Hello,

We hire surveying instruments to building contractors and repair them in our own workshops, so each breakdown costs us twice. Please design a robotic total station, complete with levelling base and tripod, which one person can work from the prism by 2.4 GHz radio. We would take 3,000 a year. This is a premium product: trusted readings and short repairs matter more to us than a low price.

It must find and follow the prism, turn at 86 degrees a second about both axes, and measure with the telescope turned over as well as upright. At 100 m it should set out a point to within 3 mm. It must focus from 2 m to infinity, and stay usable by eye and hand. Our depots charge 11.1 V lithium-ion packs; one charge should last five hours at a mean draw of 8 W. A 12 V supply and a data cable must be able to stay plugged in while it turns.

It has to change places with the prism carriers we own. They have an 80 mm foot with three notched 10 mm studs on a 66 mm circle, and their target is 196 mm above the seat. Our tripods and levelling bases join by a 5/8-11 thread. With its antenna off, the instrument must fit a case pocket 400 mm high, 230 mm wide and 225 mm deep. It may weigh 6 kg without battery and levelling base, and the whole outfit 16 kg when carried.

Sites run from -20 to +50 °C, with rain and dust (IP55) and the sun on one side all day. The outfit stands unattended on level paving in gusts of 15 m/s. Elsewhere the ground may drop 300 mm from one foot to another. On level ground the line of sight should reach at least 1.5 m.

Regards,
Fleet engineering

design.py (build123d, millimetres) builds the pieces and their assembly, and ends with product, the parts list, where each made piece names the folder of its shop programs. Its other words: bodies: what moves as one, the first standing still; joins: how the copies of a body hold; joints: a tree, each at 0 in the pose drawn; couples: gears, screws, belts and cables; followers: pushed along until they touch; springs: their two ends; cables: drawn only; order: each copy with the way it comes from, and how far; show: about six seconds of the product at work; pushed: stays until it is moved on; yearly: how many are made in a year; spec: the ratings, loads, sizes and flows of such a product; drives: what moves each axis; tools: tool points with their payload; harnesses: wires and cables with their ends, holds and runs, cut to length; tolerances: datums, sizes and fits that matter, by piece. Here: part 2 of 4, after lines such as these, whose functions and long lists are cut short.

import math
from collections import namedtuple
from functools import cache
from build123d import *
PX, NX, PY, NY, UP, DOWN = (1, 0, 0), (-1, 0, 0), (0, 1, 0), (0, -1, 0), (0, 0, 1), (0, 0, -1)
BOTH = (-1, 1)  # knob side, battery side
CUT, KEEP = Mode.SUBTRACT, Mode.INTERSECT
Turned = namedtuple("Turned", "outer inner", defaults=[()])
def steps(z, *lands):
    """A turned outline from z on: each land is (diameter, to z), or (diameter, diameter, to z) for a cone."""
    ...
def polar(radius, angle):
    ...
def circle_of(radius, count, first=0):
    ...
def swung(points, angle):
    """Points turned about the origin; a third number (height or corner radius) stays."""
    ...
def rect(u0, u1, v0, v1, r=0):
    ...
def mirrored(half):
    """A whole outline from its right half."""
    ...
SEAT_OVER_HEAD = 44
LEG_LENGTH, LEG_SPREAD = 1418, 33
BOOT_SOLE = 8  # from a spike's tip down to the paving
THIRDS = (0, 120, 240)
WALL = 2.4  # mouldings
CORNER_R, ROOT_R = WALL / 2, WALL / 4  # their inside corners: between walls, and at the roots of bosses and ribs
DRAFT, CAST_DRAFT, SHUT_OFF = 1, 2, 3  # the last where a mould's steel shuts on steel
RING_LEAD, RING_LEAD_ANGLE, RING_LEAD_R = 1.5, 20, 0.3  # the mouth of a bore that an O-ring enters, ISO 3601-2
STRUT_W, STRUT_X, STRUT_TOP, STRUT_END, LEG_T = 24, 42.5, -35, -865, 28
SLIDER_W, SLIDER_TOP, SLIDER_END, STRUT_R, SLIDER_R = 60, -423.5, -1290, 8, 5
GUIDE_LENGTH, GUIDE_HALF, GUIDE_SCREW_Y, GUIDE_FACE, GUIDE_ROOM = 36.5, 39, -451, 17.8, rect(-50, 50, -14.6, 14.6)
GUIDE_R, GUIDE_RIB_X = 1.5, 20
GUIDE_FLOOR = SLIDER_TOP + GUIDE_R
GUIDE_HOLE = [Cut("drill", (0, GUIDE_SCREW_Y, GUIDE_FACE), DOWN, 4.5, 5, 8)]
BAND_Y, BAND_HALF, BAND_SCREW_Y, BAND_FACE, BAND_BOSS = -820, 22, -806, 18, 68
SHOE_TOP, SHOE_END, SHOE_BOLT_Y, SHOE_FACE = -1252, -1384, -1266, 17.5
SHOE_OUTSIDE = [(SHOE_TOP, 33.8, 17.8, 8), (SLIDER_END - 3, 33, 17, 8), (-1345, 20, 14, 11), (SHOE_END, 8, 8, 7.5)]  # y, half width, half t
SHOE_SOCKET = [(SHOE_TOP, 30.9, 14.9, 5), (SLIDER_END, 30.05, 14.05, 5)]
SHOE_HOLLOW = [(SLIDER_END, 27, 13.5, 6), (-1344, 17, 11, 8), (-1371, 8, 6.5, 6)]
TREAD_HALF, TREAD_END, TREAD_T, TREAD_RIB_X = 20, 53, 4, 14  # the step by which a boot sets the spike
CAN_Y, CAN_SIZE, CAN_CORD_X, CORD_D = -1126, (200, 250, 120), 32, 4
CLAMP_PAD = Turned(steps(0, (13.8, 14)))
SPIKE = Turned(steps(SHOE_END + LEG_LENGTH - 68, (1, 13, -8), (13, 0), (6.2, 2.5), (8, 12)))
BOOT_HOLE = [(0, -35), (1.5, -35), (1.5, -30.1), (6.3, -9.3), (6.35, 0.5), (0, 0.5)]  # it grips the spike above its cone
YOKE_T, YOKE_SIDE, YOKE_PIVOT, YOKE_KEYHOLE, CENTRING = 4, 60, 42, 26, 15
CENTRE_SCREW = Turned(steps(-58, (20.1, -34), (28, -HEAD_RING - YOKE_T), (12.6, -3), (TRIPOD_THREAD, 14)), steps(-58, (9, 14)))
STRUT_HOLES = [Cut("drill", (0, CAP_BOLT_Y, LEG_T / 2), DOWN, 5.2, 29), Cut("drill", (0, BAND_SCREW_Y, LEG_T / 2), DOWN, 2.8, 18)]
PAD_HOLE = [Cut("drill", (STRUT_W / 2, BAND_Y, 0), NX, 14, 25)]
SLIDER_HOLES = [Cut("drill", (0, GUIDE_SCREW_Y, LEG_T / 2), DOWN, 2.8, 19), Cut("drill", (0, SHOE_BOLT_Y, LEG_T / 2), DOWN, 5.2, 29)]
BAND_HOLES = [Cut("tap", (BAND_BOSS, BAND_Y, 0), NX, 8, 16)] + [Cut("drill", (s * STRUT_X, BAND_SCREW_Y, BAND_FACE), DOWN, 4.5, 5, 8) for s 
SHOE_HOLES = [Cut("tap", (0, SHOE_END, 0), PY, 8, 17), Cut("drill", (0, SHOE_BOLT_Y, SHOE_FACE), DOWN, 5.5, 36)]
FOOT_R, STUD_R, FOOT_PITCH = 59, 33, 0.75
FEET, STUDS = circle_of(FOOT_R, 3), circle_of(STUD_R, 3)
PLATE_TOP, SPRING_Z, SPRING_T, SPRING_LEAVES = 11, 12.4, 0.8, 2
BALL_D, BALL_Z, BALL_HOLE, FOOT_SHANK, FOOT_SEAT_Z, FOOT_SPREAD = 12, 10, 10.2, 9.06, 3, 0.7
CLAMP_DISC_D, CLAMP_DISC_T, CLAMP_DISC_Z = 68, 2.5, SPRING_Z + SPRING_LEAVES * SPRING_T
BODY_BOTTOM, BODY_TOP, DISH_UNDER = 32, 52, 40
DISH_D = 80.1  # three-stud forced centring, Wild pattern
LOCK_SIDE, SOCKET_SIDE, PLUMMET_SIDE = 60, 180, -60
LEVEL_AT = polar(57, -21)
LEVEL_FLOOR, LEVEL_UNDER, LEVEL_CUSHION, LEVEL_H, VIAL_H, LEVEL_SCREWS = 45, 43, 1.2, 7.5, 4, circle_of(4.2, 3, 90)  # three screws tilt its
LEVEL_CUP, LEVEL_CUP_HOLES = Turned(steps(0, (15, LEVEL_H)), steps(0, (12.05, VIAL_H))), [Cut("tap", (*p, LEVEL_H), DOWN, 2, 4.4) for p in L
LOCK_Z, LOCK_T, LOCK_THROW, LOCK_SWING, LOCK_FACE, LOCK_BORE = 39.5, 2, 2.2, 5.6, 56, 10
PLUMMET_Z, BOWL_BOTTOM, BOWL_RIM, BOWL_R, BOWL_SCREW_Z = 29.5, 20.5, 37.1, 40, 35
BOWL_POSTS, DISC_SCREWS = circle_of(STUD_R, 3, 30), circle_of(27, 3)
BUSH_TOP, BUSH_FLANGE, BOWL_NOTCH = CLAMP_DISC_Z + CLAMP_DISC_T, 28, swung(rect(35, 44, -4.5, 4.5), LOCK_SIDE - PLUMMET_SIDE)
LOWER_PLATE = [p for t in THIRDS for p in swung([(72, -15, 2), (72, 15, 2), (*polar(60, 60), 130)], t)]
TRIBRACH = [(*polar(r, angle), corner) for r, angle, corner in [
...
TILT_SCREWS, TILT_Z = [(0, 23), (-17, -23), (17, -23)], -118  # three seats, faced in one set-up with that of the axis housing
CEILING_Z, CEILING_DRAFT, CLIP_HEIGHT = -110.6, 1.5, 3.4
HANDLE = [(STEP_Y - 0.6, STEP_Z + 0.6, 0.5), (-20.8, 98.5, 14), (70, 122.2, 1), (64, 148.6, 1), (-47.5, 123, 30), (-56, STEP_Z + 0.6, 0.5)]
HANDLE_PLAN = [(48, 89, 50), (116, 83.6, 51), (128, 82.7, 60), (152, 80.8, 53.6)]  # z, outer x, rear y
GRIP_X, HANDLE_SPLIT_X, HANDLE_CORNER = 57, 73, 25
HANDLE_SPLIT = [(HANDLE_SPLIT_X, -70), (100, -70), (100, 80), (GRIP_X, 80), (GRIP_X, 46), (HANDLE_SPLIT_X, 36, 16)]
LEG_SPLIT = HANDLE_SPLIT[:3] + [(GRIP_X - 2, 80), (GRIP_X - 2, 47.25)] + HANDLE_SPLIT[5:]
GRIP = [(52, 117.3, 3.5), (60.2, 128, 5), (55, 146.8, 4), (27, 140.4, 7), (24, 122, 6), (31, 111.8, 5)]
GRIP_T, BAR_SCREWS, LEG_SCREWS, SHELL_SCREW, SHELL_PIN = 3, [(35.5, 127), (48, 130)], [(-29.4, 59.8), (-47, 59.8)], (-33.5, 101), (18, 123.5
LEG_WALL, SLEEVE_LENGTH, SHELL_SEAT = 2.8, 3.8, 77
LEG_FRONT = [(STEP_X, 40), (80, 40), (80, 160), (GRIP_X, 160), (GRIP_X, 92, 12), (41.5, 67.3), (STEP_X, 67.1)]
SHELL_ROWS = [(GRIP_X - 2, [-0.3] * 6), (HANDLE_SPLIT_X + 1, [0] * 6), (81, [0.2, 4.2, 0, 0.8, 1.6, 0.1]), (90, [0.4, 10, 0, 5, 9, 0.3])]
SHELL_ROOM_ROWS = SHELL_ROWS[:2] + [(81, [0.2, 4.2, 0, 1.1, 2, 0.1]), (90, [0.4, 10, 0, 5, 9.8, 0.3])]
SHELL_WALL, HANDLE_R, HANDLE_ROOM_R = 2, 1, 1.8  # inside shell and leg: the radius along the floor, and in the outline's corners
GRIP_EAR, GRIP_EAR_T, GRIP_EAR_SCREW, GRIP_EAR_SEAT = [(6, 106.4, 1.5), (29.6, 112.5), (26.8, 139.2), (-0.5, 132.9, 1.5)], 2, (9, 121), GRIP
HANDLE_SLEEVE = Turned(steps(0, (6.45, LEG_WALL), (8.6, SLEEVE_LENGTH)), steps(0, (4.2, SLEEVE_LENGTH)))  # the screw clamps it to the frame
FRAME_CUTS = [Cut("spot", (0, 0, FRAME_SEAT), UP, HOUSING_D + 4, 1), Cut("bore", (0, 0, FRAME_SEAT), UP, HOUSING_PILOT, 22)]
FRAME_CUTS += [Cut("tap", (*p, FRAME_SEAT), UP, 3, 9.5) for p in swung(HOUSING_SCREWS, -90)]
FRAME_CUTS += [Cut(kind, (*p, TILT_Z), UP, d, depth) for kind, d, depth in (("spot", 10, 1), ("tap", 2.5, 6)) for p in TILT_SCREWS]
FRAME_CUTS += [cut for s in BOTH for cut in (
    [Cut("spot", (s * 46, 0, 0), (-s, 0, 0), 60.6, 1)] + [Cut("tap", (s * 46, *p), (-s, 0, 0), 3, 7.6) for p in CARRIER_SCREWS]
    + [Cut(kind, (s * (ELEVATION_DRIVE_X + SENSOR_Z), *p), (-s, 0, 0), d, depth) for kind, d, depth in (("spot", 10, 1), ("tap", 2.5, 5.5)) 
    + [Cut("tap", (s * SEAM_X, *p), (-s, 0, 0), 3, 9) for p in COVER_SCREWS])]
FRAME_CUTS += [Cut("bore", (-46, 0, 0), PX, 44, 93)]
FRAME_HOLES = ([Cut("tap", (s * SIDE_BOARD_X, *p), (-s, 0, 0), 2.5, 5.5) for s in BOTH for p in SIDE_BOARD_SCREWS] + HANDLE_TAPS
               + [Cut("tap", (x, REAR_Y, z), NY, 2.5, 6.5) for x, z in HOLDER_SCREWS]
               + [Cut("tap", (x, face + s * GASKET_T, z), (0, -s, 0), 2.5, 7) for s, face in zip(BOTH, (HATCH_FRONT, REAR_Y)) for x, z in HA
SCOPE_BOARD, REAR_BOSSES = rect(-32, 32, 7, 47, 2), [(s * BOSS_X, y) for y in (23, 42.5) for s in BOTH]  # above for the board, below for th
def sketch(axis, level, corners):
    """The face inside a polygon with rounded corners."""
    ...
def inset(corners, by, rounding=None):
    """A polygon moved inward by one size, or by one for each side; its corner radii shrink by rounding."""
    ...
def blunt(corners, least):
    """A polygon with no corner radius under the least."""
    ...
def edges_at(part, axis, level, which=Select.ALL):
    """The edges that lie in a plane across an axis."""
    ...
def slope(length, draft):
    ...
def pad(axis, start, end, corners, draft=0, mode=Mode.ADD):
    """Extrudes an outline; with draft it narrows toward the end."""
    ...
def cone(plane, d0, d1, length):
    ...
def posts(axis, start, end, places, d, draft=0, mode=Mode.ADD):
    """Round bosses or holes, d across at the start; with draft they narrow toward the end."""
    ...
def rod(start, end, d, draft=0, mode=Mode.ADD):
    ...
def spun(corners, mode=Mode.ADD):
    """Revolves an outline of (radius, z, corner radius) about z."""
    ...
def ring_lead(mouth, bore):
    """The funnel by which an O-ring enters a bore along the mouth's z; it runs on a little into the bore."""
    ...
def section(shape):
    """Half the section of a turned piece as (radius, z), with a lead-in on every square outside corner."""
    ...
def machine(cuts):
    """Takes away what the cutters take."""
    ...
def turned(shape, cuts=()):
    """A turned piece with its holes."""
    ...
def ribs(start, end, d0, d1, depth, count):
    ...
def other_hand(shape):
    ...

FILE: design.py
def make_strut():
    with BuildPart() as part:
        pad("y", STRUT_END, STRUT_TOP, rect(-STRUT_W / 2, STRUT_W / 2, -LEG_T / 2, LEG_T / 2, STRUT_R))
        machine(STRUT_HOLES)
    return part.part


def make_clamp_strut():
    with BuildPart() as part:
        add(make_strut())
        machine(PAD_HOLE)
    return part.part


def make_slider():
    with BuildPart() as part:
        pad("y", SLIDER_END, SLIDER_TOP, rect(-SLIDER_W / 2, SLIDER_W / 2, -LEG_T / 2, LEG_T / 2, SLIDER_R))
        machine(SLIDER_HOLES)
    return part.part


def guide_body(face, top, r=0):
    """The mould's halves shut on the lean of its open sides."""
    end, outline = SLIDER_TOP - GUIDE_LENGTH, rect(-GUIDE_HALF, GUIDE_HALF, -face, face, r)
    with BuildPart() as part:
        loft([sketch("y", y, inset(outline, [slope(y - end, lean) for lean in (0.6, SHUT_OFF) * 2])) for y in (end, top)], ruled=True)
    return part.part


@cache
def slider_guide_moulding():
    """A saddle over the slider's top; its cheeks overlap both struts. Two ribs keep the slider's square end out of its rounded corners."""
    top, end = GUIDE_FLOOR + 3, SLIDER_TOP - GUIDE_LENGTH
    with BuildPart() as part:
        add(guide_body(GUIDE_FACE, top, 1))
        pad("y", end - 1, GUIDE_FLOOR, GUIDE_ROOM, 0.6, CUT)
        fillet(edges_at(part, Axis.Y, GUIDE_FLOOR).filter_by(Axis.X), GUIDE_R)
        for s in BOTH:
            pad("y", SLIDER_TOP - 1, top + 1, rect(s * SLIDER_W / 2, s * 50, -14.2, 14.2), mode=CUT)
            pad("y", GUIDE_FLOOR, SLIDER_TOP, rect(s * GUIDE_RIB_X - 1, s * GUIDE_RIB_X + 1, -11, 11, 0.8), 3)
            fillet(edges_at(part, Axis.Y, GUIDE_FLOOR, Select.LAST), ROOT_R)
    return part.part


def make_slider_guide():
    with BuildPart() as part:
        add(slider_guide_moulding())
        machine(GUIDE_HOLE)
    return part.part


@cache
def clamp_band_casting():
    with BuildPart() as part:
        inside = rect(-STRUT_X - STRUT_W / 2 - 0.1, STRUT_X + STRUT_W / 2 + 0.1, -14.2, 14.2, 4)
        for s in BOTH:
            pad("y", BAND_Y, BAND_Y + s * BAND_HALF, inset(inside, -4.2), 1.2)
        posts("x", 56, BAND_BOSS, [(BAND_Y, 0)], 16, CAST_DRAFT)
        for s in BOTH:
            pad("y", BAND_Y, BAND_Y + s * BAND_HALF, inside, -1.5, CUT)
        posts("x", BAND_BOSS, 53, [(BAND_Y, 0)], 6.4, CAST_DRAFT, CUT)
    return part.part


def make_clamp_band():
    with BuildPart() as part:
        add(clamp_band_casting())
        machine(BAND_HOLES)
    return part.part


def make_clamp_pad():
    return turned(CLAMP_PAD)


def shoe_loft(rows, mode=Mode.ADD):
    loft([sketch("y", y, rect(-w, w, -t, t, r)) for y, w, t, r in rows], ruled=True, mode=mode)


@cache
def shoe_casting():
    with BuildPart() as part:
        shoe_loft(SHOE_OUTSIDE)
        pad("y", SHOE_TOP, SHOE_TOP - TREAD_T, rect(-TREAD_HALF, TREAD_HALF, 0, TREAD_END, 6), 3)
        for x in (s * TREAD_RIB_X for s in BOTH):
            loft([sketch("y", SHOE_TOP - drop, rect(x - half, x + half, 10, z)) for drop, half, z in ((TREAD_T - 1, 2.3, TREAD_END - 1), (34, 1.3, 16))], ruled=True)
        shoe_loft(SHOE_SOCKET, CUT)
        shoe_loft(SHOE_HOLLOW, CUT)
        posts("y", -1370, SHOE_END, [(0, 0)], 6.4, CAST_DRAFT, CUT)
    return part.part


def make_shoe():
    with BuildPart() as part:
        add(shoe_casting())
        machine(SHOE_HOLES)
    return part.part


def make_spike():
    return turned(SPIKE)


def make_spike_boot():
    """Its sole lies flat on paving when the leg is spread. Shoe and cone bear on the rubber; the tip hangs free."""
    tip, lean = SPIKE.outer[0][1], math.radians(LEG_SPREAD)
    sole = [(y, tip - BOOT_SOLE / math.cos(lean) - y * math.tan(lean)) for y in (-20, 20)]
    with BuildPart() as part:
        rod(-56, 0, 30, DRAFT)
        pad("x", -20, 20, sole + [(20, -70), (-20, -70)], mode=CUT)
        spun(BOOT_HOLE, CUT)
    return part.part


def make_centre_screw():
    return turned(CENTRE_SCREW)


def make_centre_knob():
    with BuildPart() as part:
        ribs(-34, -58, 28, 27, 1, 16)
        rod(-34, -58, 20, mode=CUT)
    return part.part


def make_centre_yoke():
    """The screw's neck slides in its slot. Its thread passes only the keyhole, which the head's ring then puts out of reach."""
    with BuildPart() as part:
        pad("z", 0, YOKE_T, [(-39, -20, 6), (32, -20, 6), (YOKE_PIVOT + 8, -7, 5), (YOKE_PIVOT + 8, 7, 5), (32, 20, 6), (-39, 20, 6)])
        pad("z", 0, YOKE_T, rect(-CENTRING - 6.6, YOKE_KEYHOLE + 3, -6.6, 6.6, 6), mode=CUT)
        posts("z", 0, YOKE_T, [(YOKE_KEYHOLE, 0)], 16.5, mode=CUT)
        posts("z", 0, YOKE_T, [(YOKE_PIVOT, 0)], 4.5, mode=CUT)
    return part.part


def make_can():
    w, length, t = CAN_SIZE
    with BuildPart() as part:
        Box(w, length, t, align=(Align.CENTER, Align.CENTER, Align.MIN))
        fillet(part.edges(), 24)
        pad("z", t, t - 30, rect(-48, 48, -100, -62, 8), 8, CUT)
        pad("x", -48, 48, [(62, t + 1), (70, t - 52, 14), (length / 2 + 1, t - 58), (length / 2 + 1, t - 28), (100, t - 28, 6), (98, t + 1)], mode=CUT)
        posts("z", t, t - 25, [(0, 22), (0, -26)], 36, 8, CUT)
        pad("z", t, t - 20, rect(-8, 8, -26, 22), mode=CUT)
        posts("z", 0, t, [(s * CAN_CORD_X, 0) for s in BOTH], 9, mode=CUT)
    return part.part


def make_can_cord():
    with BuildPart() as part:
        path = sketch("y", 0, rect(-CAN_CORD_X, CAN_CORD_X, -LEG_T - CORD_D / 2, CAN_SIZE[2] + CORD_D / 2, 4)).outer_wire()
        with BuildSketch(Plane(path @ 0, z_dir=path % 0)):
            Circle(CORD_D / 2)
        sweep(path=path)
    return part.part


# ---------------------------------------------------------------- tribrach
@cache
def lower_plate_casting():
    with BuildPart() as part:
        pad("z", -0.5, PLATE_TOP, LOWER_PLATE, 3)
        chamfer(part.edges().group_by(Axis.Z)[-1], 0.8)
        pad("z", -0.5, PLATE_TOP - 4.5, inset(LOWER_PLATE, 5, 0), 4, CUT)
        rod(PLATE_TOP - 1, SPRING_Z, 44, 5)
        rod(PLATE_TOP - 4, -0.5, 30, 4)
        posts("z", PLATE_TOP - 1, SPRING_Z, DISC_SCREWS, 12, 5)
        posts("z", PLATE_TOP - 4, 2, DISC_SCREWS, 8, 4)
        posts("z", PLATE_TOP - 4, -0.5, FEET, 20, 4)
        posts("z", PLATE_TOP, FOOT_SEAT_Z + 0.5, FEET, 13.2, 4, CUT)
        rod(-0.5, SPRING_Z, 21.2, 2.5, CUT)
        add(cone(Plane((*polar(54, PLUMMET_SIDE), PLATE_TOP + 7), z_dir=(*polar(1, PLUMMET_SIDE), 0.05)), 21, 21, 10), mode=CUT)  # the scoop under the plummet
    return part.part


def make_lower_plate():
    with BuildPart() as part:
        add(lower_plate_casting())
        machine(PLATE_CUTS)
    return part.part


def make_spring_plate():
    with BuildPart() as part:
        pad("z", 0, SPRING_T, [p for t in THIRDS for p in swung([(FOOT_R + 10, -13, 4), (FOOT_R + 10, 13, 4), (*polar(52, 60), 100)], t)])
        rod(0, SPRING_T, BUSH_FLANGE + 0.3, mode=CUT)
        with BuildSketch():
            with PolarLocations(FOOT_R + FOOT_SPREAD / 2, 3):
                SlotCenterToCenter(FOOT_SPREAD, BALL_HOLE)
        extrude(amount=SPRING_T, mode=CUT)
        posts("z", 0, SPRING_T, DISC_SCREWS, 3.4, mode=CUT)
    return part.part


def clamp_disc_blank():
    return make_ring(BUSH_FLANGE + 0.3, CLAMP_DISC_D, CLAMP_DISC_T)


def make_clamp_disc():
    """Holds the spring plate down around the centre bush."""
    with BuildPart() as part:
        add(clamp_disc_blank())
        machine(DISC_HOLES)
    return part.part


def make_centre_bush():
    return turned(CENTRE_BUSH)


def make_foot_screw():
    tip, equator, neck = ((d / 2, z) for d, z in BALL)
    with BuildPart() as part:
        with BuildSketch(Plane.XZ):
            with BuildLine():
                ThreePointArc(tip, equator, neck)
                Polyline(*section(FOOT_SCREW)[2:], tip)
            make_face()
        revolve(axis=Axis.Z)
        machine(FOOT_STOP_HOLE)
    return part.part


def make_foot_seat():
    return turned(FOOT_SEAT)


def make_foot_bush():
    return turned(FOOT_BUSH)


def make_foot_knob():
    """Six ribbed lobes."""
    lobe = [(17.3, -22)] + [(r, a + b) for a in (-16, -7, 2, 11) for r, b in ((19, 0), (19, 5), (18.2, 7))][:-1] + [(17.3, 22)]
    with BuildPart() as part:
        loft([sketch("z", z, [polar(r * size, a + 60 * k) for k in range(6) for r, a in lobe]) for z, size in ((17, 1), (28, 0.975))], ruled=True)
        spun([(7, 17), (15.2, 17), (14.9, 25.5, 1), (7.2, 25.5, 1)], CUT)
        rod(17, 28, 9, mode=CUT)
    return part.part


def make_foot_cap():
    with BuildPart() as part:
        spun([(5.3, 0), (7.3, 0), (7, 9, 1.5), (0, 9), (0, 7.4), (5.2, 7.4, 0.5)])
    return part.part


def plummet_notch():
    return cone(Plane((0, 0, PLUMMET_Z), z_dir=polar(1, PLUMMET_SIDE)), 18, 18, 60)


def lock_core():
    """The bore as cast, with the O-ring's lead-in; the edge that the reamer leaves in it is blended by hand."""
    mouth = Plane((*polar(LOCK_FACE, LOCK_SIDE), LOCK_Z), z_dir=polar(-1, LOCK_SIDE))
    return cone(mouth.offset(-0.5), 9.5, 8.5, 13.8) + ring_lead(mouth, LOCK_BORE)


@cache
def tribrach_hollow():
    """The body is cored from below, but for the bosses of foot screws, lock, dish, level and socket notch."""
    with BuildPart() as part:
        pad("z", BODY_BOTTOM, BODY_TOP - 3.5, inset(TRIBRACH, 3), CAST_DRAFT)
        for t, half in zip(THIRDS, (9, 16, 16)):
            pad("z", BODY_BOTTOM, BODY_TOP, swung([(80, -16), (80, 16), (62, half + 0.5), (FOOT_R - 3, half, 2), (FOOT_R - 10.5, 0, 9), (FOOT_R - 3, -half, 2), (62, -half - 0.5)], t), -CAST_DRAFT, CUT)
        pad("z", BODY_BOTTOM, BODY_TOP, swung(rect(40, 60, -8.6, 8.6), LOCK_SIDE), -CAST_DRAFT, CUT)
        rod(DISH_UNDER, BODY_TOP, 86, -CAST_DRAFT, CUT)
        pad("z", LEVEL_UNDER, BODY_TOP, rect(30, 75, -40, -8), -CAST_DRAFT, CUT)
        pad("z", DISH_UNDER + 1, BODY_TOP, swung(rect(30, 60, -21, 21), SOCKET_SIDE), -CAST_DRAFT, CUT)
    return part.part


@cache
def tribrach_body_casting():
    with BuildPart() as part:
        loft([sketch("z", z, inset(TRIBRACH, by)) for z, by in ((BODY_BOTTOM, 0), (BODY_TOP - 1, 0.5), (BODY_TOP, 1.5))], ruled=True)
        lock_boss = swung(rect(44, LOCK_FACE + 0.1, -8.5, 8.5, 2), LOCK_SIDE)
        pad("z", BODY_BOTTOM, LOCK_Z + 8, lock_boss, 1.5)
        pad("z", BODY_BOTTOM, BODY_BOTTOM - 2, lock_boss, 3)
        add(tribrach_hollow(), mode=CUT)
        rod(BODY_TOP, SEAT_OVER_HEAD + 0.5, DISH_D - 0.8, 3, CUT)
        rod(BODY_BOTTOM, DISH_UNDER, 87, 3, CUT)
        rod(BODY_TOP, BODY_BOTTOM, 51, 3, CUT)
        pad("z", DISH_UNDER - 1, LOCK_Z + 2, swung(rect(38.5, 42.9, -4.5, 4.5, 0.8), LOCK_SIDE), 3, CUT)
        posts("z", BODY_TOP, BODY_BOTTOM, FEET, 12.4, CAST_DRAFT, CUT)
        posts("z", BODY_TOP, LEVEL_FLOOR + 0.5, [LEVEL_AT], 15.4, 3, CUT)
        pad("z", BODY_TOP, SEAT_OVER_HEAD + 1, swung(rect(36, 60, -17.5, 17.5), SOCKET_SIDE), 3, CUT)
        add(plummet_notch(), mode=CUT)
        add(lock_core(), mode=CUT)
        fillet(part.edges(Select.NEW).filter_by(lambda edge: math.hypot(edge.center().X, edge.center().Y) > LOCK_FACE - 1), RING_LEAD_R)
    return part.part


def make_tribrach_body():
    with BuildPart() as part:
        add(tribrach_body_casting())
        machine(TRIBRACH_CUTS + TRIBRACH_HOLES)
    return part.part


def make_level_cup():
    return turned(LEVEL_CUP, LEVEL_CUP_HOLES)


def make_lock_ring():
    """Drawn locked: the rims of its three holes stand in the studs' notches and pull them down."""
    with BuildPart() as part:
        with BuildSketch():
            Circle(42.5)
            Circle(24, mode=CUT)
            with Locations(swung(STUDS, LOCK_SWING)):
                Circle(5.85, mode=CUT)
            for t in THIRDS:
                SlotArc(Edge.make_circle(STUD_R, start_angle=30 + t, end_angle=30 + t + LOCK_SWING), 6.6, mode=CUT)
        extrude(amount=LOCK_T)
        pad("z", 0, LOCK_T, swung(rect(39, 45, -1.76, 1.76), LOCK_SIDE + LOCK_SWING / 2), mode=CUT)  # the pin's throw takes up its play
    return part.part


def make_lock_shaft():
    return turned(LOCK_SHAFT, LOCK_PIN_HOLE)


@cache
def lock_knob_moulding():
    with BuildPart() as part:
        pad("z", 0, 10, mirrored([(0, -7, 12), (16, -4.5, 2.5), (16, 4.5, 2.5), (0, 7, 12)]), 3)
        chamfer(part.edges().group_by(Axis.Z)[-1], 0.8)
        rod(0, 6, 6.4, DRAFT, CUT)
        rod(10, 6, 3.2, DRAFT, CUT)
        for s in BOTH:
            pad("z", 0, 7.8, rect(s * 6, s * 13.4, -2.8, 2.8, 1), DRAFT, CUT)
    return part.part


def make_lock_knob():
    with BuildPart() as part:
        add(lock_knob_moulding())
        machine(LOCK_KNOB_HOLE)
    return part.part


@cache
def tribrach_bowl_casting():
    """Closes the tribrach from below, carries the lock ring, and holds the plummet along x."""
    places = swung(BOWL_POSTS, -PLUMMET_SIDE)
    with BuildPart() as part:
        spun([(7, BOWL_BOTTOM), (BOWL_R - 1, BOWL_BOTTOM, 6), (BOWL_R, BOWL_RIM), (BOWL_R - 2.7, BOWL_RIM), (BOWL_R - 3.4, BOWL_BOTTOM + WALL, 3.6), (7.3, BOWL_BOTTOM + WALL)])
        loft([sketch("z", z, rect(BOWL_R - 3.7 - lean, BOWL_R + 2 - lean / 3, lean - 8.6, 8.6 - lean)) for z, lean in ((BOWL_RIM, 0), (BOWL_BOTTOM + 1, 0.6))], ruled=True)
        pad("z", BOWL_BOTTOM + 1, BOWL_RIM, rect(PLUMMET_KEY - 3, PLUMMET_KEY + 3, -8.6, 8.6, 1), CAST_DRAFT)
        posts("z", BOWL_BOTTOM + 1, BOWL_RIM, places, 10, CAST_DRAFT)
        posts("z", BOWL_RIM, DISH_UNDER, places, 6.3, CAST_DRAFT)
        posts("z", BOWL_BOTTOM, BOWL_SCREW_Z, places, 6.2, CAST_DRAFT, CUT)
        posts("z", BOWL_SCREW_Z, DISH_UNDER, places, 3.1, CAST_DRAFT, CUT)
        posts("z", BOWL_RIM, PLUMMET_Z, swung(STUDS, -PLUMMET_SIDE), 10.9, 3, CUT)
        posts("x", BOWL_R + 2, BOWL_R - 6, [(0, PLUMMET_Z)], 11.5, 1.5, CUT)
        pad("z", BOWL_RIM, LOCK_Z - 4, BOWL_NOTCH, 3, CUT)
    return part.part


def make_tribrach_bowl():
    with BuildPart() as part:
        add(tribrach_bowl_casting())
        machine(BOWL_HOLES)
    return part.part


def make_plummet_tube():
    return turned(PLUMMET_TUBE, PLUMMET_CUTS + PLUMMET_HOLES)


def make_plummet_eyepiece():
    """The turning end of the plummet's lens cell; its helicoid lies inside the cell."""
    return turned(Turned(steps(PLUMMET_END + 0.5, (11.9, PLUMMET_EYE)), steps(PLUMMET_END + 0.5, (8, PLUMMET_EYE - 4))))


def make_plummet_ring():
    with BuildPart() as part:
        ribs(PLUMMET_END + 0.5, PLUMMET_EYE + 2, 18, 16.5, 0.6, 14)
        rod(PLUMMET_END + 0.5, PLUMMET_EYE, 12.2, 0.6, CUT)
        rod(PLUMMET_EYE, PLUMMET_EYE + 2, 6, mode=CUT)
    return part.part


def make_plummet_prism():
    with BuildPart() as part:
        pad("y", -4, 4, [(4, -4), (4, 4), (-4, -4)])
    return part.part


# ---------------------------------------------------------------- base and the two axes
@cache
def base_casting():
    with BuildPart() as part:
        r = BASE_D / 2
        spun([(7.3, BOTTOM_CAP_Z - 0.5), (24.3, BOTTOM_CAP_Z - 0.5), (24.5, SEAT_Z - 0.5), (r + 0.3, SEAT_Z - 0.5), (r + 0.5, SEAT_Z + 3.4), (r - 0.1, SEAT_Z + 3.4),
              (r - 0.5, BASE_TOP - 1.2), (RIM_D / 2 - 0.4, BASE_TOP), (37.2, BASE_TOP), (36.7, BASE_FLOOR, 0.4), (20, BASE_FLOOR), (19.5, BASE_FLOOR + 0.5), (7.6, BASE_FLOOR + 0.5)])
        pad("z", SEAT_Z + 3.4, SOCKET_TOP, [(SOCKET_FACE, -15.5, 2), (-35.5, -15.5), (-39, 0), (-35.5, 15.5), (SOCKET_FACE, 15.5, 2)], 1.5)
        posts("x", SOCKET_FACE + 1, SOCKET_FACE, [(s * SOCKET_Y, SOCKET_Z) for s in BOTH], 12, 10)
        posts("x", SOCKET_FACE, -34, [(s * SOCKET_Y, SOCKET_Z) for s in BOTH], 7.1, CAST_DRAFT, CUT)
    return part.part


def make_base():
    with BuildPart() as part:
        add(base_casting())
        machine(BASE_CUTS + BASE_HOLES)
    return part.part


def make_stud():
    return turned(STUD)


def make_bottom_cap():
    with BuildPart() as part:
        rod(0, 1.5, 49.4)
        posts("z", 0, 1.5, BOTTOM_CAP_SCREWS, 2.4, mode=CUT)
    return part.part


def make_spindle():
    return turned(SPINDLE, SPINDLE_HOLES)


def make_drive_trunnion():
    return turned(DRIVE_TRUNNION, DRIVE_TRUNNION_HOLES)


def make_trunnion():
    return turned(TRUNNION, TRUNNION_HOLES)


@cache
def axis_housing_casting():
    """Bored from below: the alidade's weight stands on the bearings by the shoulder at its top."""
    r, face, under, skirt = HOUSING_D / 2, HOUSING_FACE, HOUSING_UNDER, RIM_SEAL_D / 2
    with BuildPart() as part:
        spun([(14, 3), (22.2, 3), (22.7, face, 0.6), (46, face, 1), (46.3, face + 3), (49.8, face + 3), (50, face + 0.5), (r, face + 0.5), (r - 0.2, under),
              (skirt + 2.7, under, 0.8), (skirt + 2.4, SKIRT_END), (skirt + 0.5, SKIRT_END), (skirt - 0.4, SKIRT_END + 0.9), (skirt - 0.6, under - 1), (40.4, under - 1), (40.2, under),
              (22.3, under, 1), (21.8, HOUSING_END - 0.5), (15.6, HOUSING_END - 0.5), (14.9, -0.5), (14.3, -0.5)])
        posts("z", face - 1, SENSOR_Z + 0.5, SENSOR_POSTS, 7.2, CAST_DRAFT)
    return part.part


def make_axis_housing():
    with BuildPart() as part:
        add(axis_housing_casting())
        machine(HOUSING_CUTS)
    return part.part


def make_fixed_carrier():
    return turned(FIXED_CARRIER, CARRIER_HOLES + RETAINER_TAPS)


def make_floating_carrier():
    return turned(FLOATING_CARRIER, CARRIER_HOLES + FLOATING_TAPS)


def make_inner_spacer():
    return turned(INNER_SPACER)


def make_outer_spacer():
    return turned(OUTER_SPACER)


def make_bearing_retainer():
    with BuildPart() as part:
        rod(0, RETAINER_T, 44.5)
        rod(0, RETAINER_T, 28.5, mode=CUT)
        posts("z", 0, RETAINER_T, RETAINER_SCREWS, 2.4, mode=CUT)
    return part.part


def make_magnet_hub():
    return turned(MAGNET_HUB, HUB_HOLES)


def make_inner_iron_ring():
    return turned(INNER_IRON)


def make_outer_iron_ring():
    return turned(OUTER_IRON)

def make_magnet_ring(face_d, back_d):
    """Segments side by side; their joints show on the face toward the winding."""
    with BuildPart() as part:
        with BuildSketch(Plane.XY.offset(MAGNET_Z)):
            Circle(max(face_d, back_d) / 2)
            Circle(min(face_d, back_d) / 2, mode=CUT)
            with PolarLocations(face_d / 2, POLES):
                Rectangle(3, 0.6, mode=CUT)
        extrude(amount=MAGNET_H)
    return part.part


def make_sensor_board():
    with BuildPart() as part:
        rod(0, BOARD_T, SENSOR_D)
        rod(0, BOARD_T, SENSOR_HOLE, mode=CUT)
        posts("z", 0, BOARD_T, SENSOR_POSTS, 2.7, mode=CUT)
    return part.part


def make_light_baffle():
    """Keeps the emitter's direct light off the line sensor."""
    with BuildPart() as part:
        Box(*BAFFLE_SIZE, align=(Align.CENTER, Align.CENTER, Align.MIN))
    return part.part


def make_base_slip_stator():
    with BuildPart() as part:
        spun(rect(*SLIP_RADII, 0, 5.5))
        for s in BOTH:
            pad("z", 0, 2, rect(-3, 3, s * 28, s * 36.1, 1))
            pad("z", 0, 5.3, swung([(27, -s * 2), (36.1, -s * 2), (35.3, -s * 8), (27, -s * 8)], s * SLIP_SOCKET_ANGLE))
        posts("z", 0, 2, SLIP_EARS, 2.2, mode=CUT)
    return part.part


def make_base_slip_rotor():
    with BuildPart() as part:
        spun(rect(*SLIP_RADII, -24, -17))
        posts("z", -17, HOUSING_FACE, [SLIP_POST], SLIP_POST_D)
        posts("z", HOUSING_FACE, SLIP_POST_TOP, [SLIP_POST], SLIP_POST_D, 25)
    return part.part


def make_trunnion_slip_rotor():
    with BuildPart() as part:
        rod(0, SLIP_SHAFT_END + 2.5, 23.5)
        rod(0, SLIP_SHAFT_END + CLAMP_GAP, SHAFT_D, mode=CUT)
        posts("z", SLIP_SHAFT_END, SLIP_SHAFT_END + 2.5, HUB_SCREWS, 2.7, mode=CUT)
    return part.part


def make_trunnion_slip_stator():
    with BuildPart() as part:
        spun(rect(11.8, 19, SENSOR_Z, 11))
        pad("z", SENSOR_Z, SENSOR_Z + BOARD_T, rect(-5, 5, 15, 39, 3))
        posts("z", SENSOR_Z, SENSOR_Z + BOARD_T, SENSOR_POSTS[:1], 2.7, mode=CUT)
    return part.part


# ---------------------------------------------------------------- alidade
@cache
def frame_room():
    """What the side core leaves: the tray of one standard and half the lower body."""
    with BuildPart() as part:
        pad("x", LEDGE_X, 0, inset(SIDE_STEPPED, [RIM_W] * 8 + [5], -1), 1.5)
        pad("y", -80, 80, [(-1, CEILING_Z - slope(1, CEILING_DRAFT)), (TRAY_X, CEILING_Z + slope(TRAY_X, CEILING_DRAFT), 6), (TRAY_X, 90), (-1, 90)], mode=CUT)
        for s in BOTH:  # behind the scoops in the fork's edges
            loft([sketch("x", x, rect(s * y, s * 70, low, high)) for x, y, low, high in ((TRAY_X - 7, 40.5, -109.6, -50), (54, 64.5, -109.2, -72))], ruled=True, mode=CUT)
    return part.part


def gasket_rebate():
    with BuildPart() as part:
        pad("x", LIP_X, LEDGE_X, inset(SIDE_STEPPED, LIP_W, 0), 3)
    return part.part


@cache
def frame_casting():
    fork = mirrored([(FORK_X, FORK_FLOOR, 4), (FORK_X, 90)])
    seat = FRAME_SEAT - 0.5
    with BuildPart() as half:
        pad("x", 0, LIP_X, SIDE)
        pad("y", -52, HATCH_FRONT, inset(HATCH, -1), CAST_DRAFT)
        rod(seat + 7, seat, HOUSING_D + 0.6, CAST_DRAFT)
        pad("x", -70, 0, rect(-90, 90, -190, 90), mode=CUT)
        for s in BOTH:
            pad("y", 0, s * 66, fork, -0.8, CUT)
            loft([sketch("y", s * y, mirrored([(x, floor, 4), (x, -79, 20), (x - 11, -56)])) for y, x, floor in ((48, 38, FORK_FLOOR + 0.5), (66, 51, FORK_FLOOR - 1.2))], ruled=True, mode=CUT)
        pad("x", COVER_RIM, STEP_X, HANDLE_STEP, DRAFT, CUT)
        pad("x", STEP_X, TRAY_X, STEP_POCKET, CAST_DRAFT, CUT)
        posts("x", STEP_X, TRAY_X, LEG_SCREWS, STEP_CORE, CAST_DRAFT, CUT)
        add(gasket_rebate(), mode=CUT)
        add(frame_room(), mode=CUT)
        posts("x", TRAY_X - 1, 46.5, [(0, 0)], 60, 5)
        posts("x", TRAY_X - 1, ELEVATION_DRIVE_X + SENSOR_Z + 0.5, SENSOR_POSTS, 7.2, 2.5)
        posts("x", TRAY_X - 1, SIDE_BOARD_X, SIDE_BOARD_SCREWS, 7, 3)
        posts("x", TRAY_X - 1, SEAM_X, COVER_SCREWS[:2], 9.2, 1.5)
        y, z = COVER_SCREWS[2]
        pad("x", 42, LEDGE_X - 0.5, [(y - 4.8, BOTTOM_Z + 2), (y + 4.8, BOTTOM_Z + 2), (y + 4.8, z + 4.8, 4), (y - 4.8, z + 4.8, 4)], 1.5)
        posts("x", LEDGE_X - 0.5, SEAM_X, [(y, z)], 7.8, 3)
        posts("x", 47, 38, [(0, 0)], 43.6, 1.5, CUT)
    with BuildPart() as part:
        add([half.part, half.part.mirror(Plane.YZ)])
        rod(seat, -140, HOUSING_PILOT - 0.6, 1.5, CUT)
        posts("z", -108, TILT_Z - 0.5, TILT_SCREWS, 7.4, 3)
        for s, face in zip(BOTH, (HATCH_FRONT, REAR_Y)):
            posts("y", face, face + s * GASKET_T, HATCH_SCREWS, HATCH_STOP, 5)
            pad("y", s * 66, s * 50, WINDOW, CAST_DRAFT, CUT)
    return part.part


def make_frame():
    with BuildPart() as part:
        add(frame_casting())
        machine(FRAME_CUTS + FRAME_HOLES)
    return part.part


def make_cover_gasket():
    """Cut from foam with an adhesive back."""
    with BuildPart() as part:
        pad("z", 0, COVER_FOAM, inset(SIDE_STEPPED, LIP_W + 0.15, 0))
        pad("z", 0, COVER_FOAM, inset(SIDE_STEPPED, RIM_W + 0.1, 0), mode=CUT)
    return part.part


def cover_loft(rows, rounding=0):
    with BuildPart() as part:
        loft([sketch("x", x, blunt(inset(SIDE, [rear, rear, top, top, front, front, bottom], rounding), COVER_ROOM_R + 0.5)) for x, rear, top, front, bottom in rows])
    return part.part


@cache
def cover_room():
    """Top, rear and bottom wall are rounded into the face; the front wall runs into it smoothly by itself."""
    rear, front = cover_loft(COVER_ROOM_ROWS, 2).split(Plane((0, STEP_Y - 7, 0), z_dir=PY), Keep.BOTH)
    with BuildPart() as part:
        add(rear)
        fillet(edges_at(part, Axis.X, FACE_X - WALL).sort_by(Axis.Y)[1:], COVER_ROOM_R)
        add(front)
        pad("x", SEAM_X - 1, FACE_X, rect(-90, STEP_Y + RIM_W - 0.3, STEP_Z - RIM_W + 0.3, 90, 3), -DRAFT, CUT)
        fillet(part.edges(Select.NEW).filter_by_position(Axis.X, COVER_RIM, FACE_X), CORNER_R)
    return part.part


def cover_core():
    """All that lies inside the middle of a side cover's wall."""
    with BuildPart() as part:
        add(cover_loft([[(a + b) / 2 for a, b in zip(*rows)] for rows in zip(COVER_ROWS, COVER_ROOM_ROWS)], 1))
        pad("x", SEAM_X - 1, FACE_X, inset(HANDLE_STEP, -WALL / 2), -DRAFT, CUT)
    return part.part


@cache
def side_cover():
    """What both side covers share, drawn on the battery side."""
    with BuildPart() as bosses:
        posts("x", FACE_X, COVER_SCREW_X - 2, COVER_SCREWS, 9.8, DRAFT)
        posts("x", COVER_SCREW_X - 2, SEAM_X, COVER_SCREWS, 8.4, DRAFT)
        add(Pos(-1, 0, 0) * cover_loft(COVER_ROWS), mode=KEEP)
    with BuildPart() as part:
        add(cover_loft(COVER_ROWS))
        pad("x", SEAM_X, FACE_X + 1, HANDLE_STEP, -DRAFT, CUT)
        add(cover_room(), mode=CUT)
        add(bosses.part)
        fillet(part.edges(Select.NEW), ROOT_R)
        posts("x", COVER_SCREW_X, FACE_X + 1, COVER_SCREWS, 6.2, -DRAFT, CUT)
        posts("x", SEAM_X, COVER_SCREW_X, COVER_SCREWS, 3.6, 0.6, CUT)
        posts("x", SEAM_X, SEAM_X + SCREW_SEAL_T, COVER_SCREWS, 5.9, DRAFT, CUT)  # for the O-ring that seals the screw and keeps it captive
        pad("x", FACE_X, FACE_X - 0.8, rect(-13, 9, -160.5, -156, 1.5), 30, CUT)  # the lower height mark
    return part.part


def make_knob_cover():
    with BuildPart() as part:
        add(side_cover())
        pad("x", FACE_X, PAD_X, KNOB_PAD, 35)
        pad("x", FACE_X - WALL - 1, PAD_X - WALL, inset(KNOB_PAD, [0.9, 0.9, 2, 0.9, 0.9, 0.9], -0.7), 35, CUT)
        fillet(edges_at(part, Axis.X, PAD_X - WALL), CORNER_R)
        for places, d in ((KNOBS[:1], FOCUS_KNOB_D), (KNOBS[1:], AIM_KNOB_D)):
            posts("x", PAD_X, PAD_X - 0.5, places, d + 3, 45, CUT)
        for end, places, d in ((100, KNOBS, 10.4), (KNOB_MOUTH_X, KNOBS, 10.4), (KNOB_BOARD_X + BOARD_T, KNOB_BOARD_SCREWS, 5.2)):
            posts("x", PAD_X - 1, end, places, d, DRAFT)
            fillet(part.edges(Select.NEW), ROOT_R)
        posts("x", KNOB_MOUTH_X, 100, KNOBS, KNOB_BORE, mode=CUT)
        add([ring_lead(Plane((KNOB_MOUTH_X, *p), z_dir=PX), KNOB_BORE) for p in KNOBS], mode=CUT)
        fillet(part.edges(Select.NEW), RING_LEAD_R)
        posts("x", KNOB_BOARD_X + BOARD_T, 91, KNOB_BOARD_SCREWS, 1.75, mode=CUT)
        pad("x", 89, FACE_X + 0.1, inset(KEY, -0.2), mode=CUT)
        for t in range(0, 360, 90):  # the mark of the elevation axis, to which the height is taped
            pad("x", PAD_X, PAD_X - 0.4, swung(rect(1.2, 6, -0.5, 0.5), t), mode=CUT)
    return other_hand(part.part)


def antenna_boss(wall):
    x, y = ANTENNA_AT
    with BuildPart() as part:
        pad("z", 30, 80, inset([(COVER_RIM - wall, y - 8.5), (x + 8, y - 8, 7.5), (x + 8, y + 8, 7.5), (COVER_RIM - wall, y + 8.5)], wall))
        pad("y", y - 10, y + 10, inset([(60, 43), (90, 44), (x + 9, 53), (x + 9, ANTENNA_Z), (60, ANTENNA_Z + wall / 5)], 1.35 * wall), mode=KEEP)
    return part.part


def make_battery_cover():  # bay, hinge and latch
    """The pockets of pack and latch are closed toward the inside, so the door needs no seal."""
    (hx, hy), (bx, bz), (cy, cz) = DOOR_HINGE, BUTTON_AT, CONTACT_AT
    with BuildPart() as part:
        add(antenna_boss(0))
        add(cover_core(), mode=CUT)
        add(side_cover())
        add(antenna_boss(WALL), mode=CUT)
        pad("x", FACE_X - 1, BAY_FLOOR - WALL, inset(POCKETS, -WALL - 0.4), DRAFT)
        fillet(part.edges(Select.NEW), CORNER_R)
        fillet(edges_at(part, Axis.X, BAY_FLOOR - WALL), CORNER_R + WALL)
        for pocket in (BAY, LATCH_BAY):
            pad("x", BAY_FLOOR, FACE_X + 1, pocket, -DRAFT, CUT)
        fillet(edges_at(part, Axis.X, BAY_FLOOR), CORNER_R)
        pad("x", BAY_FLOOR - 1, PACK_X - 0.2, rect(-15, 39, -21, -19.5, 0.6), DRAFT)
        fillet(part.edges(Select.NEW), ROOT_R)
        pad("x", BAY_FLOOR - 3, BAY_FLOOR, rect(cy - 10.2, cy + 10.2, cz - 4.2, cz + 4.2, 1), mode=CUT)
        posts("x", BAY_FLOOR - 1, CONTACT_X, CONTACT_SCREWS, 5.2, DRAFT)
        posts("x", CONTACT_X, BAY_FLOOR - 2, CONTACT_SCREWS, 1.75, mode=CUT)
        posts("x", FACE_X - 1, RADIO_X, RADIO_SCREWS, 5.2, DRAFT)
        fillet(part.edges(Select.NEW), ROOT_R)
        posts("x", RADIO_X, RADIO_X + 6.4, RADIO_SCREWS, 1.75, mode=CUT)
        for end, s in zip(DOOR_ENDS, BOTH):
            pad("x", FACE_X - 1, hx + 2.6, rect(hy - 2.8, hy + 2.8, end + s * 0.1, end + s * 4.4, 1), DRAFT)
            posts("z", end, end + s * 5, [DOOR_HINGE], 1.95, mode=CUT)
        pad("x", BAY_FLOOR, bx + 5.5, rect(BUTTON_RIB - 2.1, BUTTON_RIB + 0.1, bz - 8, bz + 8), 0.6)
        posts("y", BUTTON_RIB - 3, BUTTON_RIB + 1, [BUTTON_AT], 4.2, mode=CUT)
        with BuildPart():
            pad("x", FACE_X, bx - 7.6, rect(BUTTON_SLEEVE, 66, bz - 7.9, bz + 7.9), DRAFT)
            add(cover_core(), mode=KEEP)
        posts("y", BUTTON_SLEEVE - 1, 66, [BUTTON_AT], 11.3, mode=CUT)
        posts("z", 58, ANTENNA_Z, [ANTENNA_AT], ANTENNA_HOLE, mode=CUT)
    return part.part


def make_battery_bumper():
    with BuildPart() as part:
        add(Pos(1.4, 0.8, 0) * cover_loft(COVER_ROWS))
        pad("x", BUMPER_X, 100, BUMPER, mode=KEEP)
        add(cover_loft(COVER_ROWS), mode=CUT)
    return part.part


def make_knob_bumper():
    return other_hand(make_battery_bumper())


def make_battery_door():
    (hx, hy), (bx, bz) = DOOR_HINGE, BUTTON_AT
    with BuildPart() as part:
        loft([sketch("x", x, inset(DOOR, by)) for x, by in ((FACE_X + 0.2, 0), (hx - 1.4, 0.04), (hx, 0.9))], ruled=True)
        pad("x", FACE_X, DOOR_BACK, inset(DOOR, 1.5), DRAFT, CUT)
        for end, s in zip(DOOR_ENDS, BOTH):
            pad("z", end - s * 0.1, end - s * 9, [(hx - 2.6, hy - 2.6, 2.5), (hx + 2.6, hy - 2.6, 2.5), (hx + 2.6, hy + 2, 2), (hx - 0.5, hy + 6), (hx - 2.6, hy + 6)])
            posts("z", end, end - s * 6.5, [DOOR_HINGE], 2.2, mode=CUT)
        pad("x", DOOR_BACK, bx - 9.5, rect(40.2, 43.4, bz - 6.6, bz + 6.6), 0.6)
        pad("z", bz - 7, bz + 7, [(bx - 10, 39), (bx - 10, 41.6), (bx - 3.6, 40.2), (bx - 3.6, 39)], mode=CUT)  # the ramp of 12 degrees that pushes the button in as the door shuts
        posts("y", 39, 45, [BUTTON_AT], KEYHOLE_D, mode=CUT)
        pad("y", 39, 45, rect(bx - 10, bx, bz - 2.3, bz + 2.3), mode=CUT)
    return part.part


def make_contact_gasket():
    with BuildPart() as part:
        pad("z", 0, CONTACT_FOAM, rect(-13.5, 13.5, -7.5, 7.5, 4))
        pad("z", 0, CONTACT_FOAM, rect(-10.2, 10.2, -4.2, 4.2, 1), mode=CUT)
    return part.part


def make_release_button():
    return turned(RELEASE_BUTTON)


def make_release_spring():
    return make_ring(SPRING_D - 2 * SPRING_WIRE, SPRING_D, SPRING_FITTED)


def knob(d, count):
    r = d / 2
    with BuildPart() as part:
        ribs(0, KNOB_H, d, d - 1, 0.6, count)
        spun([(r + 1, KNOB_H - 3.2), (r + 1, KNOB_H + 1), (r - 5, KNOB_H + 1), (r - 3, KNOB_H - 0.2)], CUT)
        spun([(r - 6.4, KNOB_H + 0.1), (r - 6.4, KNOB_H - 0.7), (r - 3.6, KNOB_H - 0.7), (r - 3, KNOB_H + 0.1)], CUT)
        ribs(KNOB_H - 0.7, KNOB_H, d - 7.6, d - 11.2, 0.7, count)
        spun([(2.4, KNOB_H + 0.1), (3.2, KNOB_H - 0.5), (4, KNOB_H + 0.1)], CUT)
        spun([(0, 0), (r - 2.4, 0), (r - 2.9, KNOB_H - WALL, 1.5), (4.5, KNOB_H - WALL, 0.6), (4.3, 4.6), (2.5, 4.6), (2.5, KNOB_H - 2.2), (0, KNOB_H - 2.2)], CUT)
    return part.part


def make_aiming_knob():
    return knob(AIM_KNOB_D, 56)


def make_focus_knob():
    return knob(FOCUS_KNOB_D, 44)


def make_knob_shaft():
    return turned(KNOB_SHAFT)


def make_side_key():
    """It moves on a thin web. The flange round that is glued behind the cover, and stands on the knob board by two feet."""
    y, z = KEY_AT
    with BuildPart() as part:
        pad("x", -FACE_X + WALL, -KEY_BACK_X, inset(KEY, -KEY_FLANGE))
        pad("x", -FACE_X + WALL, -KEY_BACK_X - KEY_WEB_T, inset(KEY, -KEY_WEB), mode=CUT)
        pad("x", -FACE_X + WALL, -KEY_BACK_X, KEY)
        pad("x", -FACE_X + WALL, -FACE_X - 1.2, KEY, 3)
        posts("x", -KEY_BACK_X, -KNOB_BOARD_X - BOARD_T, [(y, z + s * KEY_FOOT) for s in BOTH], 2.4, 3)
        posts("x", -KEY_BACK_X, -KEY_PIN_X, [KEY_AT], 3, 3)
        posts("x", -FACE_X - 1.2, -FACE_X - 0.9, [KEY_AT], 2.4, 45, CUT)
    return part.part


def make_hatch_gasket():
    with BuildPart() as part:
        pad("z", 0, FOAM_T, HATCH)
        pad("z", 0, FOAM_T, WINDOW, mode=CUT)
        posts("z", 0, FOAM_T, HATCH_SCREWS, HATCH_STOP, mode=CUT)
    return part.part


def make_hatch_plate():
    with BuildPart() as part:
        pad("z", 0, 1.5, HATCH)
        posts("z", 0, 1.5, HATCH_SCREWS, 2.9, mode=CUT)
    return part.part


def front_cover_body(wall):
    rim = HATCH_FRONT - GASKET_T
    with BuildPart() as part:
        pad("y", rim, -82, inset(HATCH, wall), 4)
        pad("x", -50, 50, inset([(-50, -100), (-69, -100), (-72.5, -133, 4), (-79, -140, 5), (-77, -180), (-50, -180)], wall), mode=KEEP)
    return part.part


def make_front_cover():
    rim = HATCH_FRONT - GASKET_T
    with BuildPart() as part:
        add(front_cover_body(0))
        add(front_cover_body(2.2), mode=CUT)
        posts("y", -71, rim, HATCH_SCREWS[:2], 9.4, DRAFT)
        posts("y", -77, rim, HATCH_SCREWS[2:], 9.6, DRAFT)
        posts("y", rim - 2.6, -80, HATCH_SCREWS, 5.4, -DRAFT, CUT)
        posts("y", rim, rim - 2.6, HATCH_SCREWS, 2.9, mode=CUT)
    return part.part


PANEL = Plane((0, *PANEL_TOP), x_dir=NX, z_dir=(0, *polar(1, 90 - PANEL_SLOPE)))  # the sloping face; y runs up it


def holder_body(outline, half):
    with BuildPart() as part:
        pad("x", -80, 80, outline)
        pad("y", 58, 100, rect(-half, half, -190, -90), DRAFT, KEEP)
    return part.part


def hook_window(side, row):
    """The way of a hook through the sloping face and down the flank of the rib that it catches. Each side leans 3 degrees or more from the mould's pull."""
    rows = [(-0.5, -3.5, 1.5, -11.2, 5), (HOOK_DEPTH + 0.5, -2.7, 0, -3.8, 10.6)]  # depth, inner and outer side, lower and upper end
    return PANEL.location * Solid.make_loft([sketch("z", -depth, rect(side * (HOOK_X + x0), side * (HOOK_X + x1), row + v0, row + v1)).outer_wire() for depth, x0, x1, v0, v1 in rows], True)


def make_panel_holder():
    rebate = [(77.4, -132.3), (84, -129), (104, -165), (93.7, -165)]
    with BuildPart() as part:
        add(holder_body(HOLDER, HOLDER_HALF + 0.4))
        add(holder_body(HOLDER_ROOM, HOLDER_HALF - 3.8), mode=CUT)
        for s in BOTH:
            with BuildPart(mode=CUT):
                pad("x", s * 60, s * 70, rebate)
                pad("y", 58, 105, rect(-HOLDER_HALF + 2, HOLDER_HALF - 2, -190, -90), DRAFT, CUT)
            for row in HOOK_ROWS:
                with BuildPart():
                    pad("x", s * (HOOK_X - 1), s * 70, [tuple(PANEL.from_local_coords((0, row + v, -depth)))[1:] for v, depth in ((5, 1), (4, HOOK_DEPTH), (-3.5, HOOK_DEPTH), (-9.5, 1))])
                    pad("y", 100, REAR_Y, rect(-HOOK_X - 3, HOOK_X + 3, -190, -90), DRAFT, KEEP)
        add([hook_window(s, row) for s in BOTH for row in HOOK_ROWS], mode=CUT)
        with BuildPart():
            posts("y", REAR_Y, 100, HOLDER_SCREWS, 9, -DRAFT)
            pad("x", -60, 60, [(REAR_Y, -165), (98, -165), (70.8, -110.6), (REAR_Y, -110.6)], mode=KEEP)
        posts("y", REAR_Y + 3, 100, HOLDER_SCREWS, 5.6, -DRAFT, CUT)
        posts("y", REAR_Y, REAR_Y + 3, HOLDER_SCREWS, 2.9, mode=CUT)
    return part.part


def make_panel_cover():
    """The backs of its barbs slope, so that a pull of about 30 N on the loop frees it; the lower pair of hooks stands close to the loop."""
    end, skirt, barb = -PANEL_LENGTH, PANEL_UNDER[-1][1], -HOOK_DEPTH - 0.05
    hook = [(-0.95, 0), (0.9, 0), (0.8, skirt), (0, barb + 0.1), (0.75, barb - 0.35), (0.75, barb - 0.9), (-0.2, barb - 2.8), (-0.8, barb - 2.8)]
    with BuildPart() as part:
        pad("x", -70, 70, [(end - 0.2, skirt), (end, 2.6, 1.5), (1.7, 2.6, 3), *PANEL_UNDER])
        pad("z", skirt, 3, rect(-HOLDER_HALF - 0.1, HOLDER_HALF + 0.1, -80, 20), 1.5, KEEP)
        pad("z", skirt, 0, rect(-HOLDER_HALF + 2.1, HOLDER_HALF - 2.1, end + 2.2, -10), DRAFT, CUT)
        pad("z", skirt, skirt + 2.4, [(-16, end + 1), (-16, end - 9, 4), (16, end - 9, 4), (16, end + 1)], 3)
        pad("z", skirt, skirt + 2.4, rect(-12, 12, end - 6.3, end - 1.2, 2), -3, CUT)
        for s in BOTH:
            for row in HOOK_ROWS:
                pad("y", row - 3, row + 3, [(s * (HOOK_X + x), z) for x, z in hook])
    return part.part


def bare_board(outline, screws, d, facing=1):
    """facing -1: seen from the parts' side, the outline's first size runs to the left."""
    with BuildPart() as part:
        pad("z", 0, BOARD_T, [(facing * u, v, r) for u, v, r in outline])
        posts("z", 0, BOARD_T, [(facing * u, v) for u, v in screws], d, mode=CUT)
    return part.part


def make_main_board():
    return bare_board(SIDE_BOARD, SIDE_BOARD_SCREWS, 2.7, -1)


def make_power_board():
    return bare_board(SIDE_BOARD, SIDE_BOARD_SCREWS, 2.7)


def make_knob_board():
    return bare_board(KNOB_BOARD, KNOB_BOARD_SCREWS, 2.4, -1)


def make_radio_board():
    return bare_board(RADIO_BOARD, RADIO_SCREWS, 2.4, -1)


def make_telescope_board():
    return bare_board(SCOPE_BOARD, REAR_BOSSES, 3.2)


def make_tilt_sensor():
    with BuildPart() as part:
        pad("z", -11, 6.5, rect(-17, 17, -17, 17, 4))
        pad("z", -3, 0, rect(-5, 5, 0, 27, 3))
        pad("z", -3, 0, rect(-21, 21, -27, -10, 3))
        posts("z", -3, 0, TILT_SCREWS, 2.7, mode=CUT)
    return part.part


def make_battery():
    with BuildPart() as part:
        pad("x", PACK_X, DOOR_BACK, inset(BAY, 0.4))
        fillet(part.edges().group_by(Axis.X)[0], 1.5)
    return part.part


def make_battery_contacts():
    with BuildPart() as part:
        pad("x", CONTACT_X - 1.5, CONTACT_X, rect(-19, 19, -4, 4, 2))
        pad("x", CONTACT_X, BAY_FLOOR, rect(-10, 10, -4, 4, 1))
        posts("x", CONTACT_X + 1, BAY_FLOOR, CONTACT_PINS, 2.5, mode=CUT)
        posts("x", CONTACT_X - 1.5, CONTACT_X, [(y - CONTACT_AT[0], 0) for y, z in CONTACT_SCREWS], 2.4, mode=CUT)
    return part.part


def make_antenna_jack():  # SMA bulkhead jack, 1/4-36
    with BuildPart() as part:
        pad("z", 0, 2, circle_of(4.6, 6))
        rod(-8, 9, 6.35)
    return part.part


def make_antenna_nut():
    with BuildPart() as part:
        pad("z", 0, 2, hexagon(8))
        rod(0, 2, 6.35, mode=CUT)
    return part.part


def make_antenna():
    with BuildPart() as part:
        spun([(3.175, 2), (6.5, 2), (6.5, 22), (5.8, 22.5), (6.3, 23), (6.3, 50, 4), (4.4, 58, 4), (4, 96), (3, 98), (2.7, 134, 2.4), (0, 134), (0, 9.5), (3.175, 9.5)])
    return part.part


def make_socket():
    with BuildPart() as part:
        spun([(0, -8), (4, -8), (4, 0), (5.5, 0), (5.5, 2), (4.5, 2), (4.5, 5), (6, 5), (6, 10, 1), (0, 10)])
    return part.part


# ---------------------------------------------------------------- handle
def handle_outline(by, wall):
    return inset(HANDLE, [b + wall * 1.1 for b in by], wall)


def handle_plan(wall):
    loft([sketch("z", z, [(40, -80), (x - wall, -80), (x - wall, y - wall - 0.8, HANDLE_CORNER - wall), (40, y - wall + 0.6)]) for z, x, y in HANDLE_PLAN], ruled=True, mode=KEEP)


@cache
def handle_body(wall):
    """The yellow side of the handle, or what lies a wall inside it."""
    with BuildPart() as part:
        loft([sketch("x", x, handle_outline(by, wall)) for x, by in SHELL_ROWS], ruled=True)
        handle_plan(wall)
    return part.part


def handle_shell_room():
    sections = [sketch("x", x, blunt(handle_outline(by, SHELL_WALL), HANDLE_ROOM_R)) for x, by in SHELL_ROOM_ROWS]
    with BuildPart() as part:
        loft(sections[:2], ruled=True)
        loft(sections[1:])
        handle_plan(SHELL_WALL)
        fillet(part.edges(Select.NEW).filter_by_position(Axis.X, HANDLE_SPLIT_X + 1.1, 90), HANDLE_R)
    return part.part


@cache
def make_battery_handle_shell():
    with BuildPart() as part:
        add(handle_body(0))
        add(handle_shell_room(), mode=CUT)
        pad("z", 40, 160, HANDLE_SPLIT, mode=KEEP)
        posts("x", 83.5, SHELL_SEAT, [SHELL_SCREW], 9.6, DRAFT)
        fillet(part.edges(Select.NEW), ROOT_R)
        posts("x", 79.5, 90, [SHELL_SCREW], 6.2, -DRAFT, CUT)
        posts("x", SHELL_SEAT, 79.5, [SHELL_SCREW], 3.2, mode=CUT)
        posts("x", 82, 72, [SHELL_PIN], 3.1, 0.6)
        fillet(part.edges(Select.NEW), ROOT_R)
    return part.part


def make_knob_handle_shell():
    return other_hand(make_battery_handle_shell())


BAR_PLATE = inset(GRIP, GRIP_T + 0.6)


@cache
def handle_leg_body(wall):
    """The grey side of the handle, or what lies a wall inside it."""
    with BuildPart() as part:
        pad("x", HANDLE_SPLIT_X, 40, inset(HANDLE, wall), DRAFT)
        pad("y", -80, 80, inset(LEG_FRONT, wall), mode=KEEP)
    return part.part


def handle_leg_room():
    with BuildPart() as part:
        pad("x", HANDLE_SPLIT_X, 40, blunt(inset(HANDLE, LEG_WALL), HANDLE_ROOM_R), DRAFT)
        pad("y", -80, 80, inset(LEG_FRONT, LEG_WALL), mode=KEEP)
        fillet(part.edges(Select.NEW) + part.edges().filter_by(Axis.Y).filter_by_position(Axis.Z, 69, 71), HANDLE_R)
    return part.part


@cache
def make_battery_handle_leg():
    with BuildPart() as part:
        add(handle_leg_body(0))
        add(handle_leg_room(), mode=CUT)
        pad("x", HANDLE_SPLIT_X, STEP_X, rect(-55, STEP_Y - 1.6, STEP_Z, STEP_Z + 2), DRAFT)  # the sole stands on the frame's step and takes the grip's leverage
        pad("z", 40, 160, LEG_SPLIT, mode=CUT)
        pad("x", GRIP_X, GRIP_X + LEG_WALL, BAR_PLATE)
        posts("x", GRIP_X + 1, SHELL_SEAT, [SHELL_SCREW, SHELL_PIN], 7.4, DRAFT)
        fillet(part.edges(Select.NEW), ROOT_R)
        posts("x", SHELL_SEAT, GRIP_X + LEG_WALL, [SHELL_SCREW], 2.4, 0.5, CUT)
        posts("x", SHELL_SEAT, GRIP_X + LEG_WALL, [SHELL_PIN], 3.1, 0.6, CUT)
        posts("x", GRIP_X + 1, GRIP_X + 6.5, [GRIP_EAR_SCREW], 5.2, DRAFT)
        fillet(part.edges(Select.NEW), ROOT_R)
        posts("x", GRIP_X, GRIP_X + 6.5, [GRIP_EAR_SCREW], 1.75, mode=CUT)
        posts("x", GRIP_X, GRIP_X + LEG_WALL, BAR_SCREWS, 4.4, mode=CUT)
        posts("x", STEP_X, STEP_X + LEG_WALL, LEG_SCREWS, 6.5, mode=CUT)
    return part.part


def make_handle_sleeve():
    return turned(HANDLE_SLEEVE)


def make_knob_handle_leg():
    return other_hand(make_battery_handle_leg())


def make_battery_grip_ear():
    """Carries the grip on along the inside of the leg."""
    face = GRIP_X - GRIP_EAR_T
    with BuildPart() as part:
        pad("x", GRIP_X, face, GRIP_EAR, 10)
        pad("x", GRIP_X, face, inset(GRIP, -0.1), -DRAFT, CUT)
        posts("x", face, GRIP_EAR_SEAT, [GRIP_EAR_SCREW], 4.8, 5, CUT)
        posts("x", GRIP_EAR_SEAT, GRIP_X, [GRIP_EAR_SCREW], 2.5, DRAFT, CUT)
    return part.part


def make_knob_grip_ear():
    return other_hand(make_battery_grip_ear())
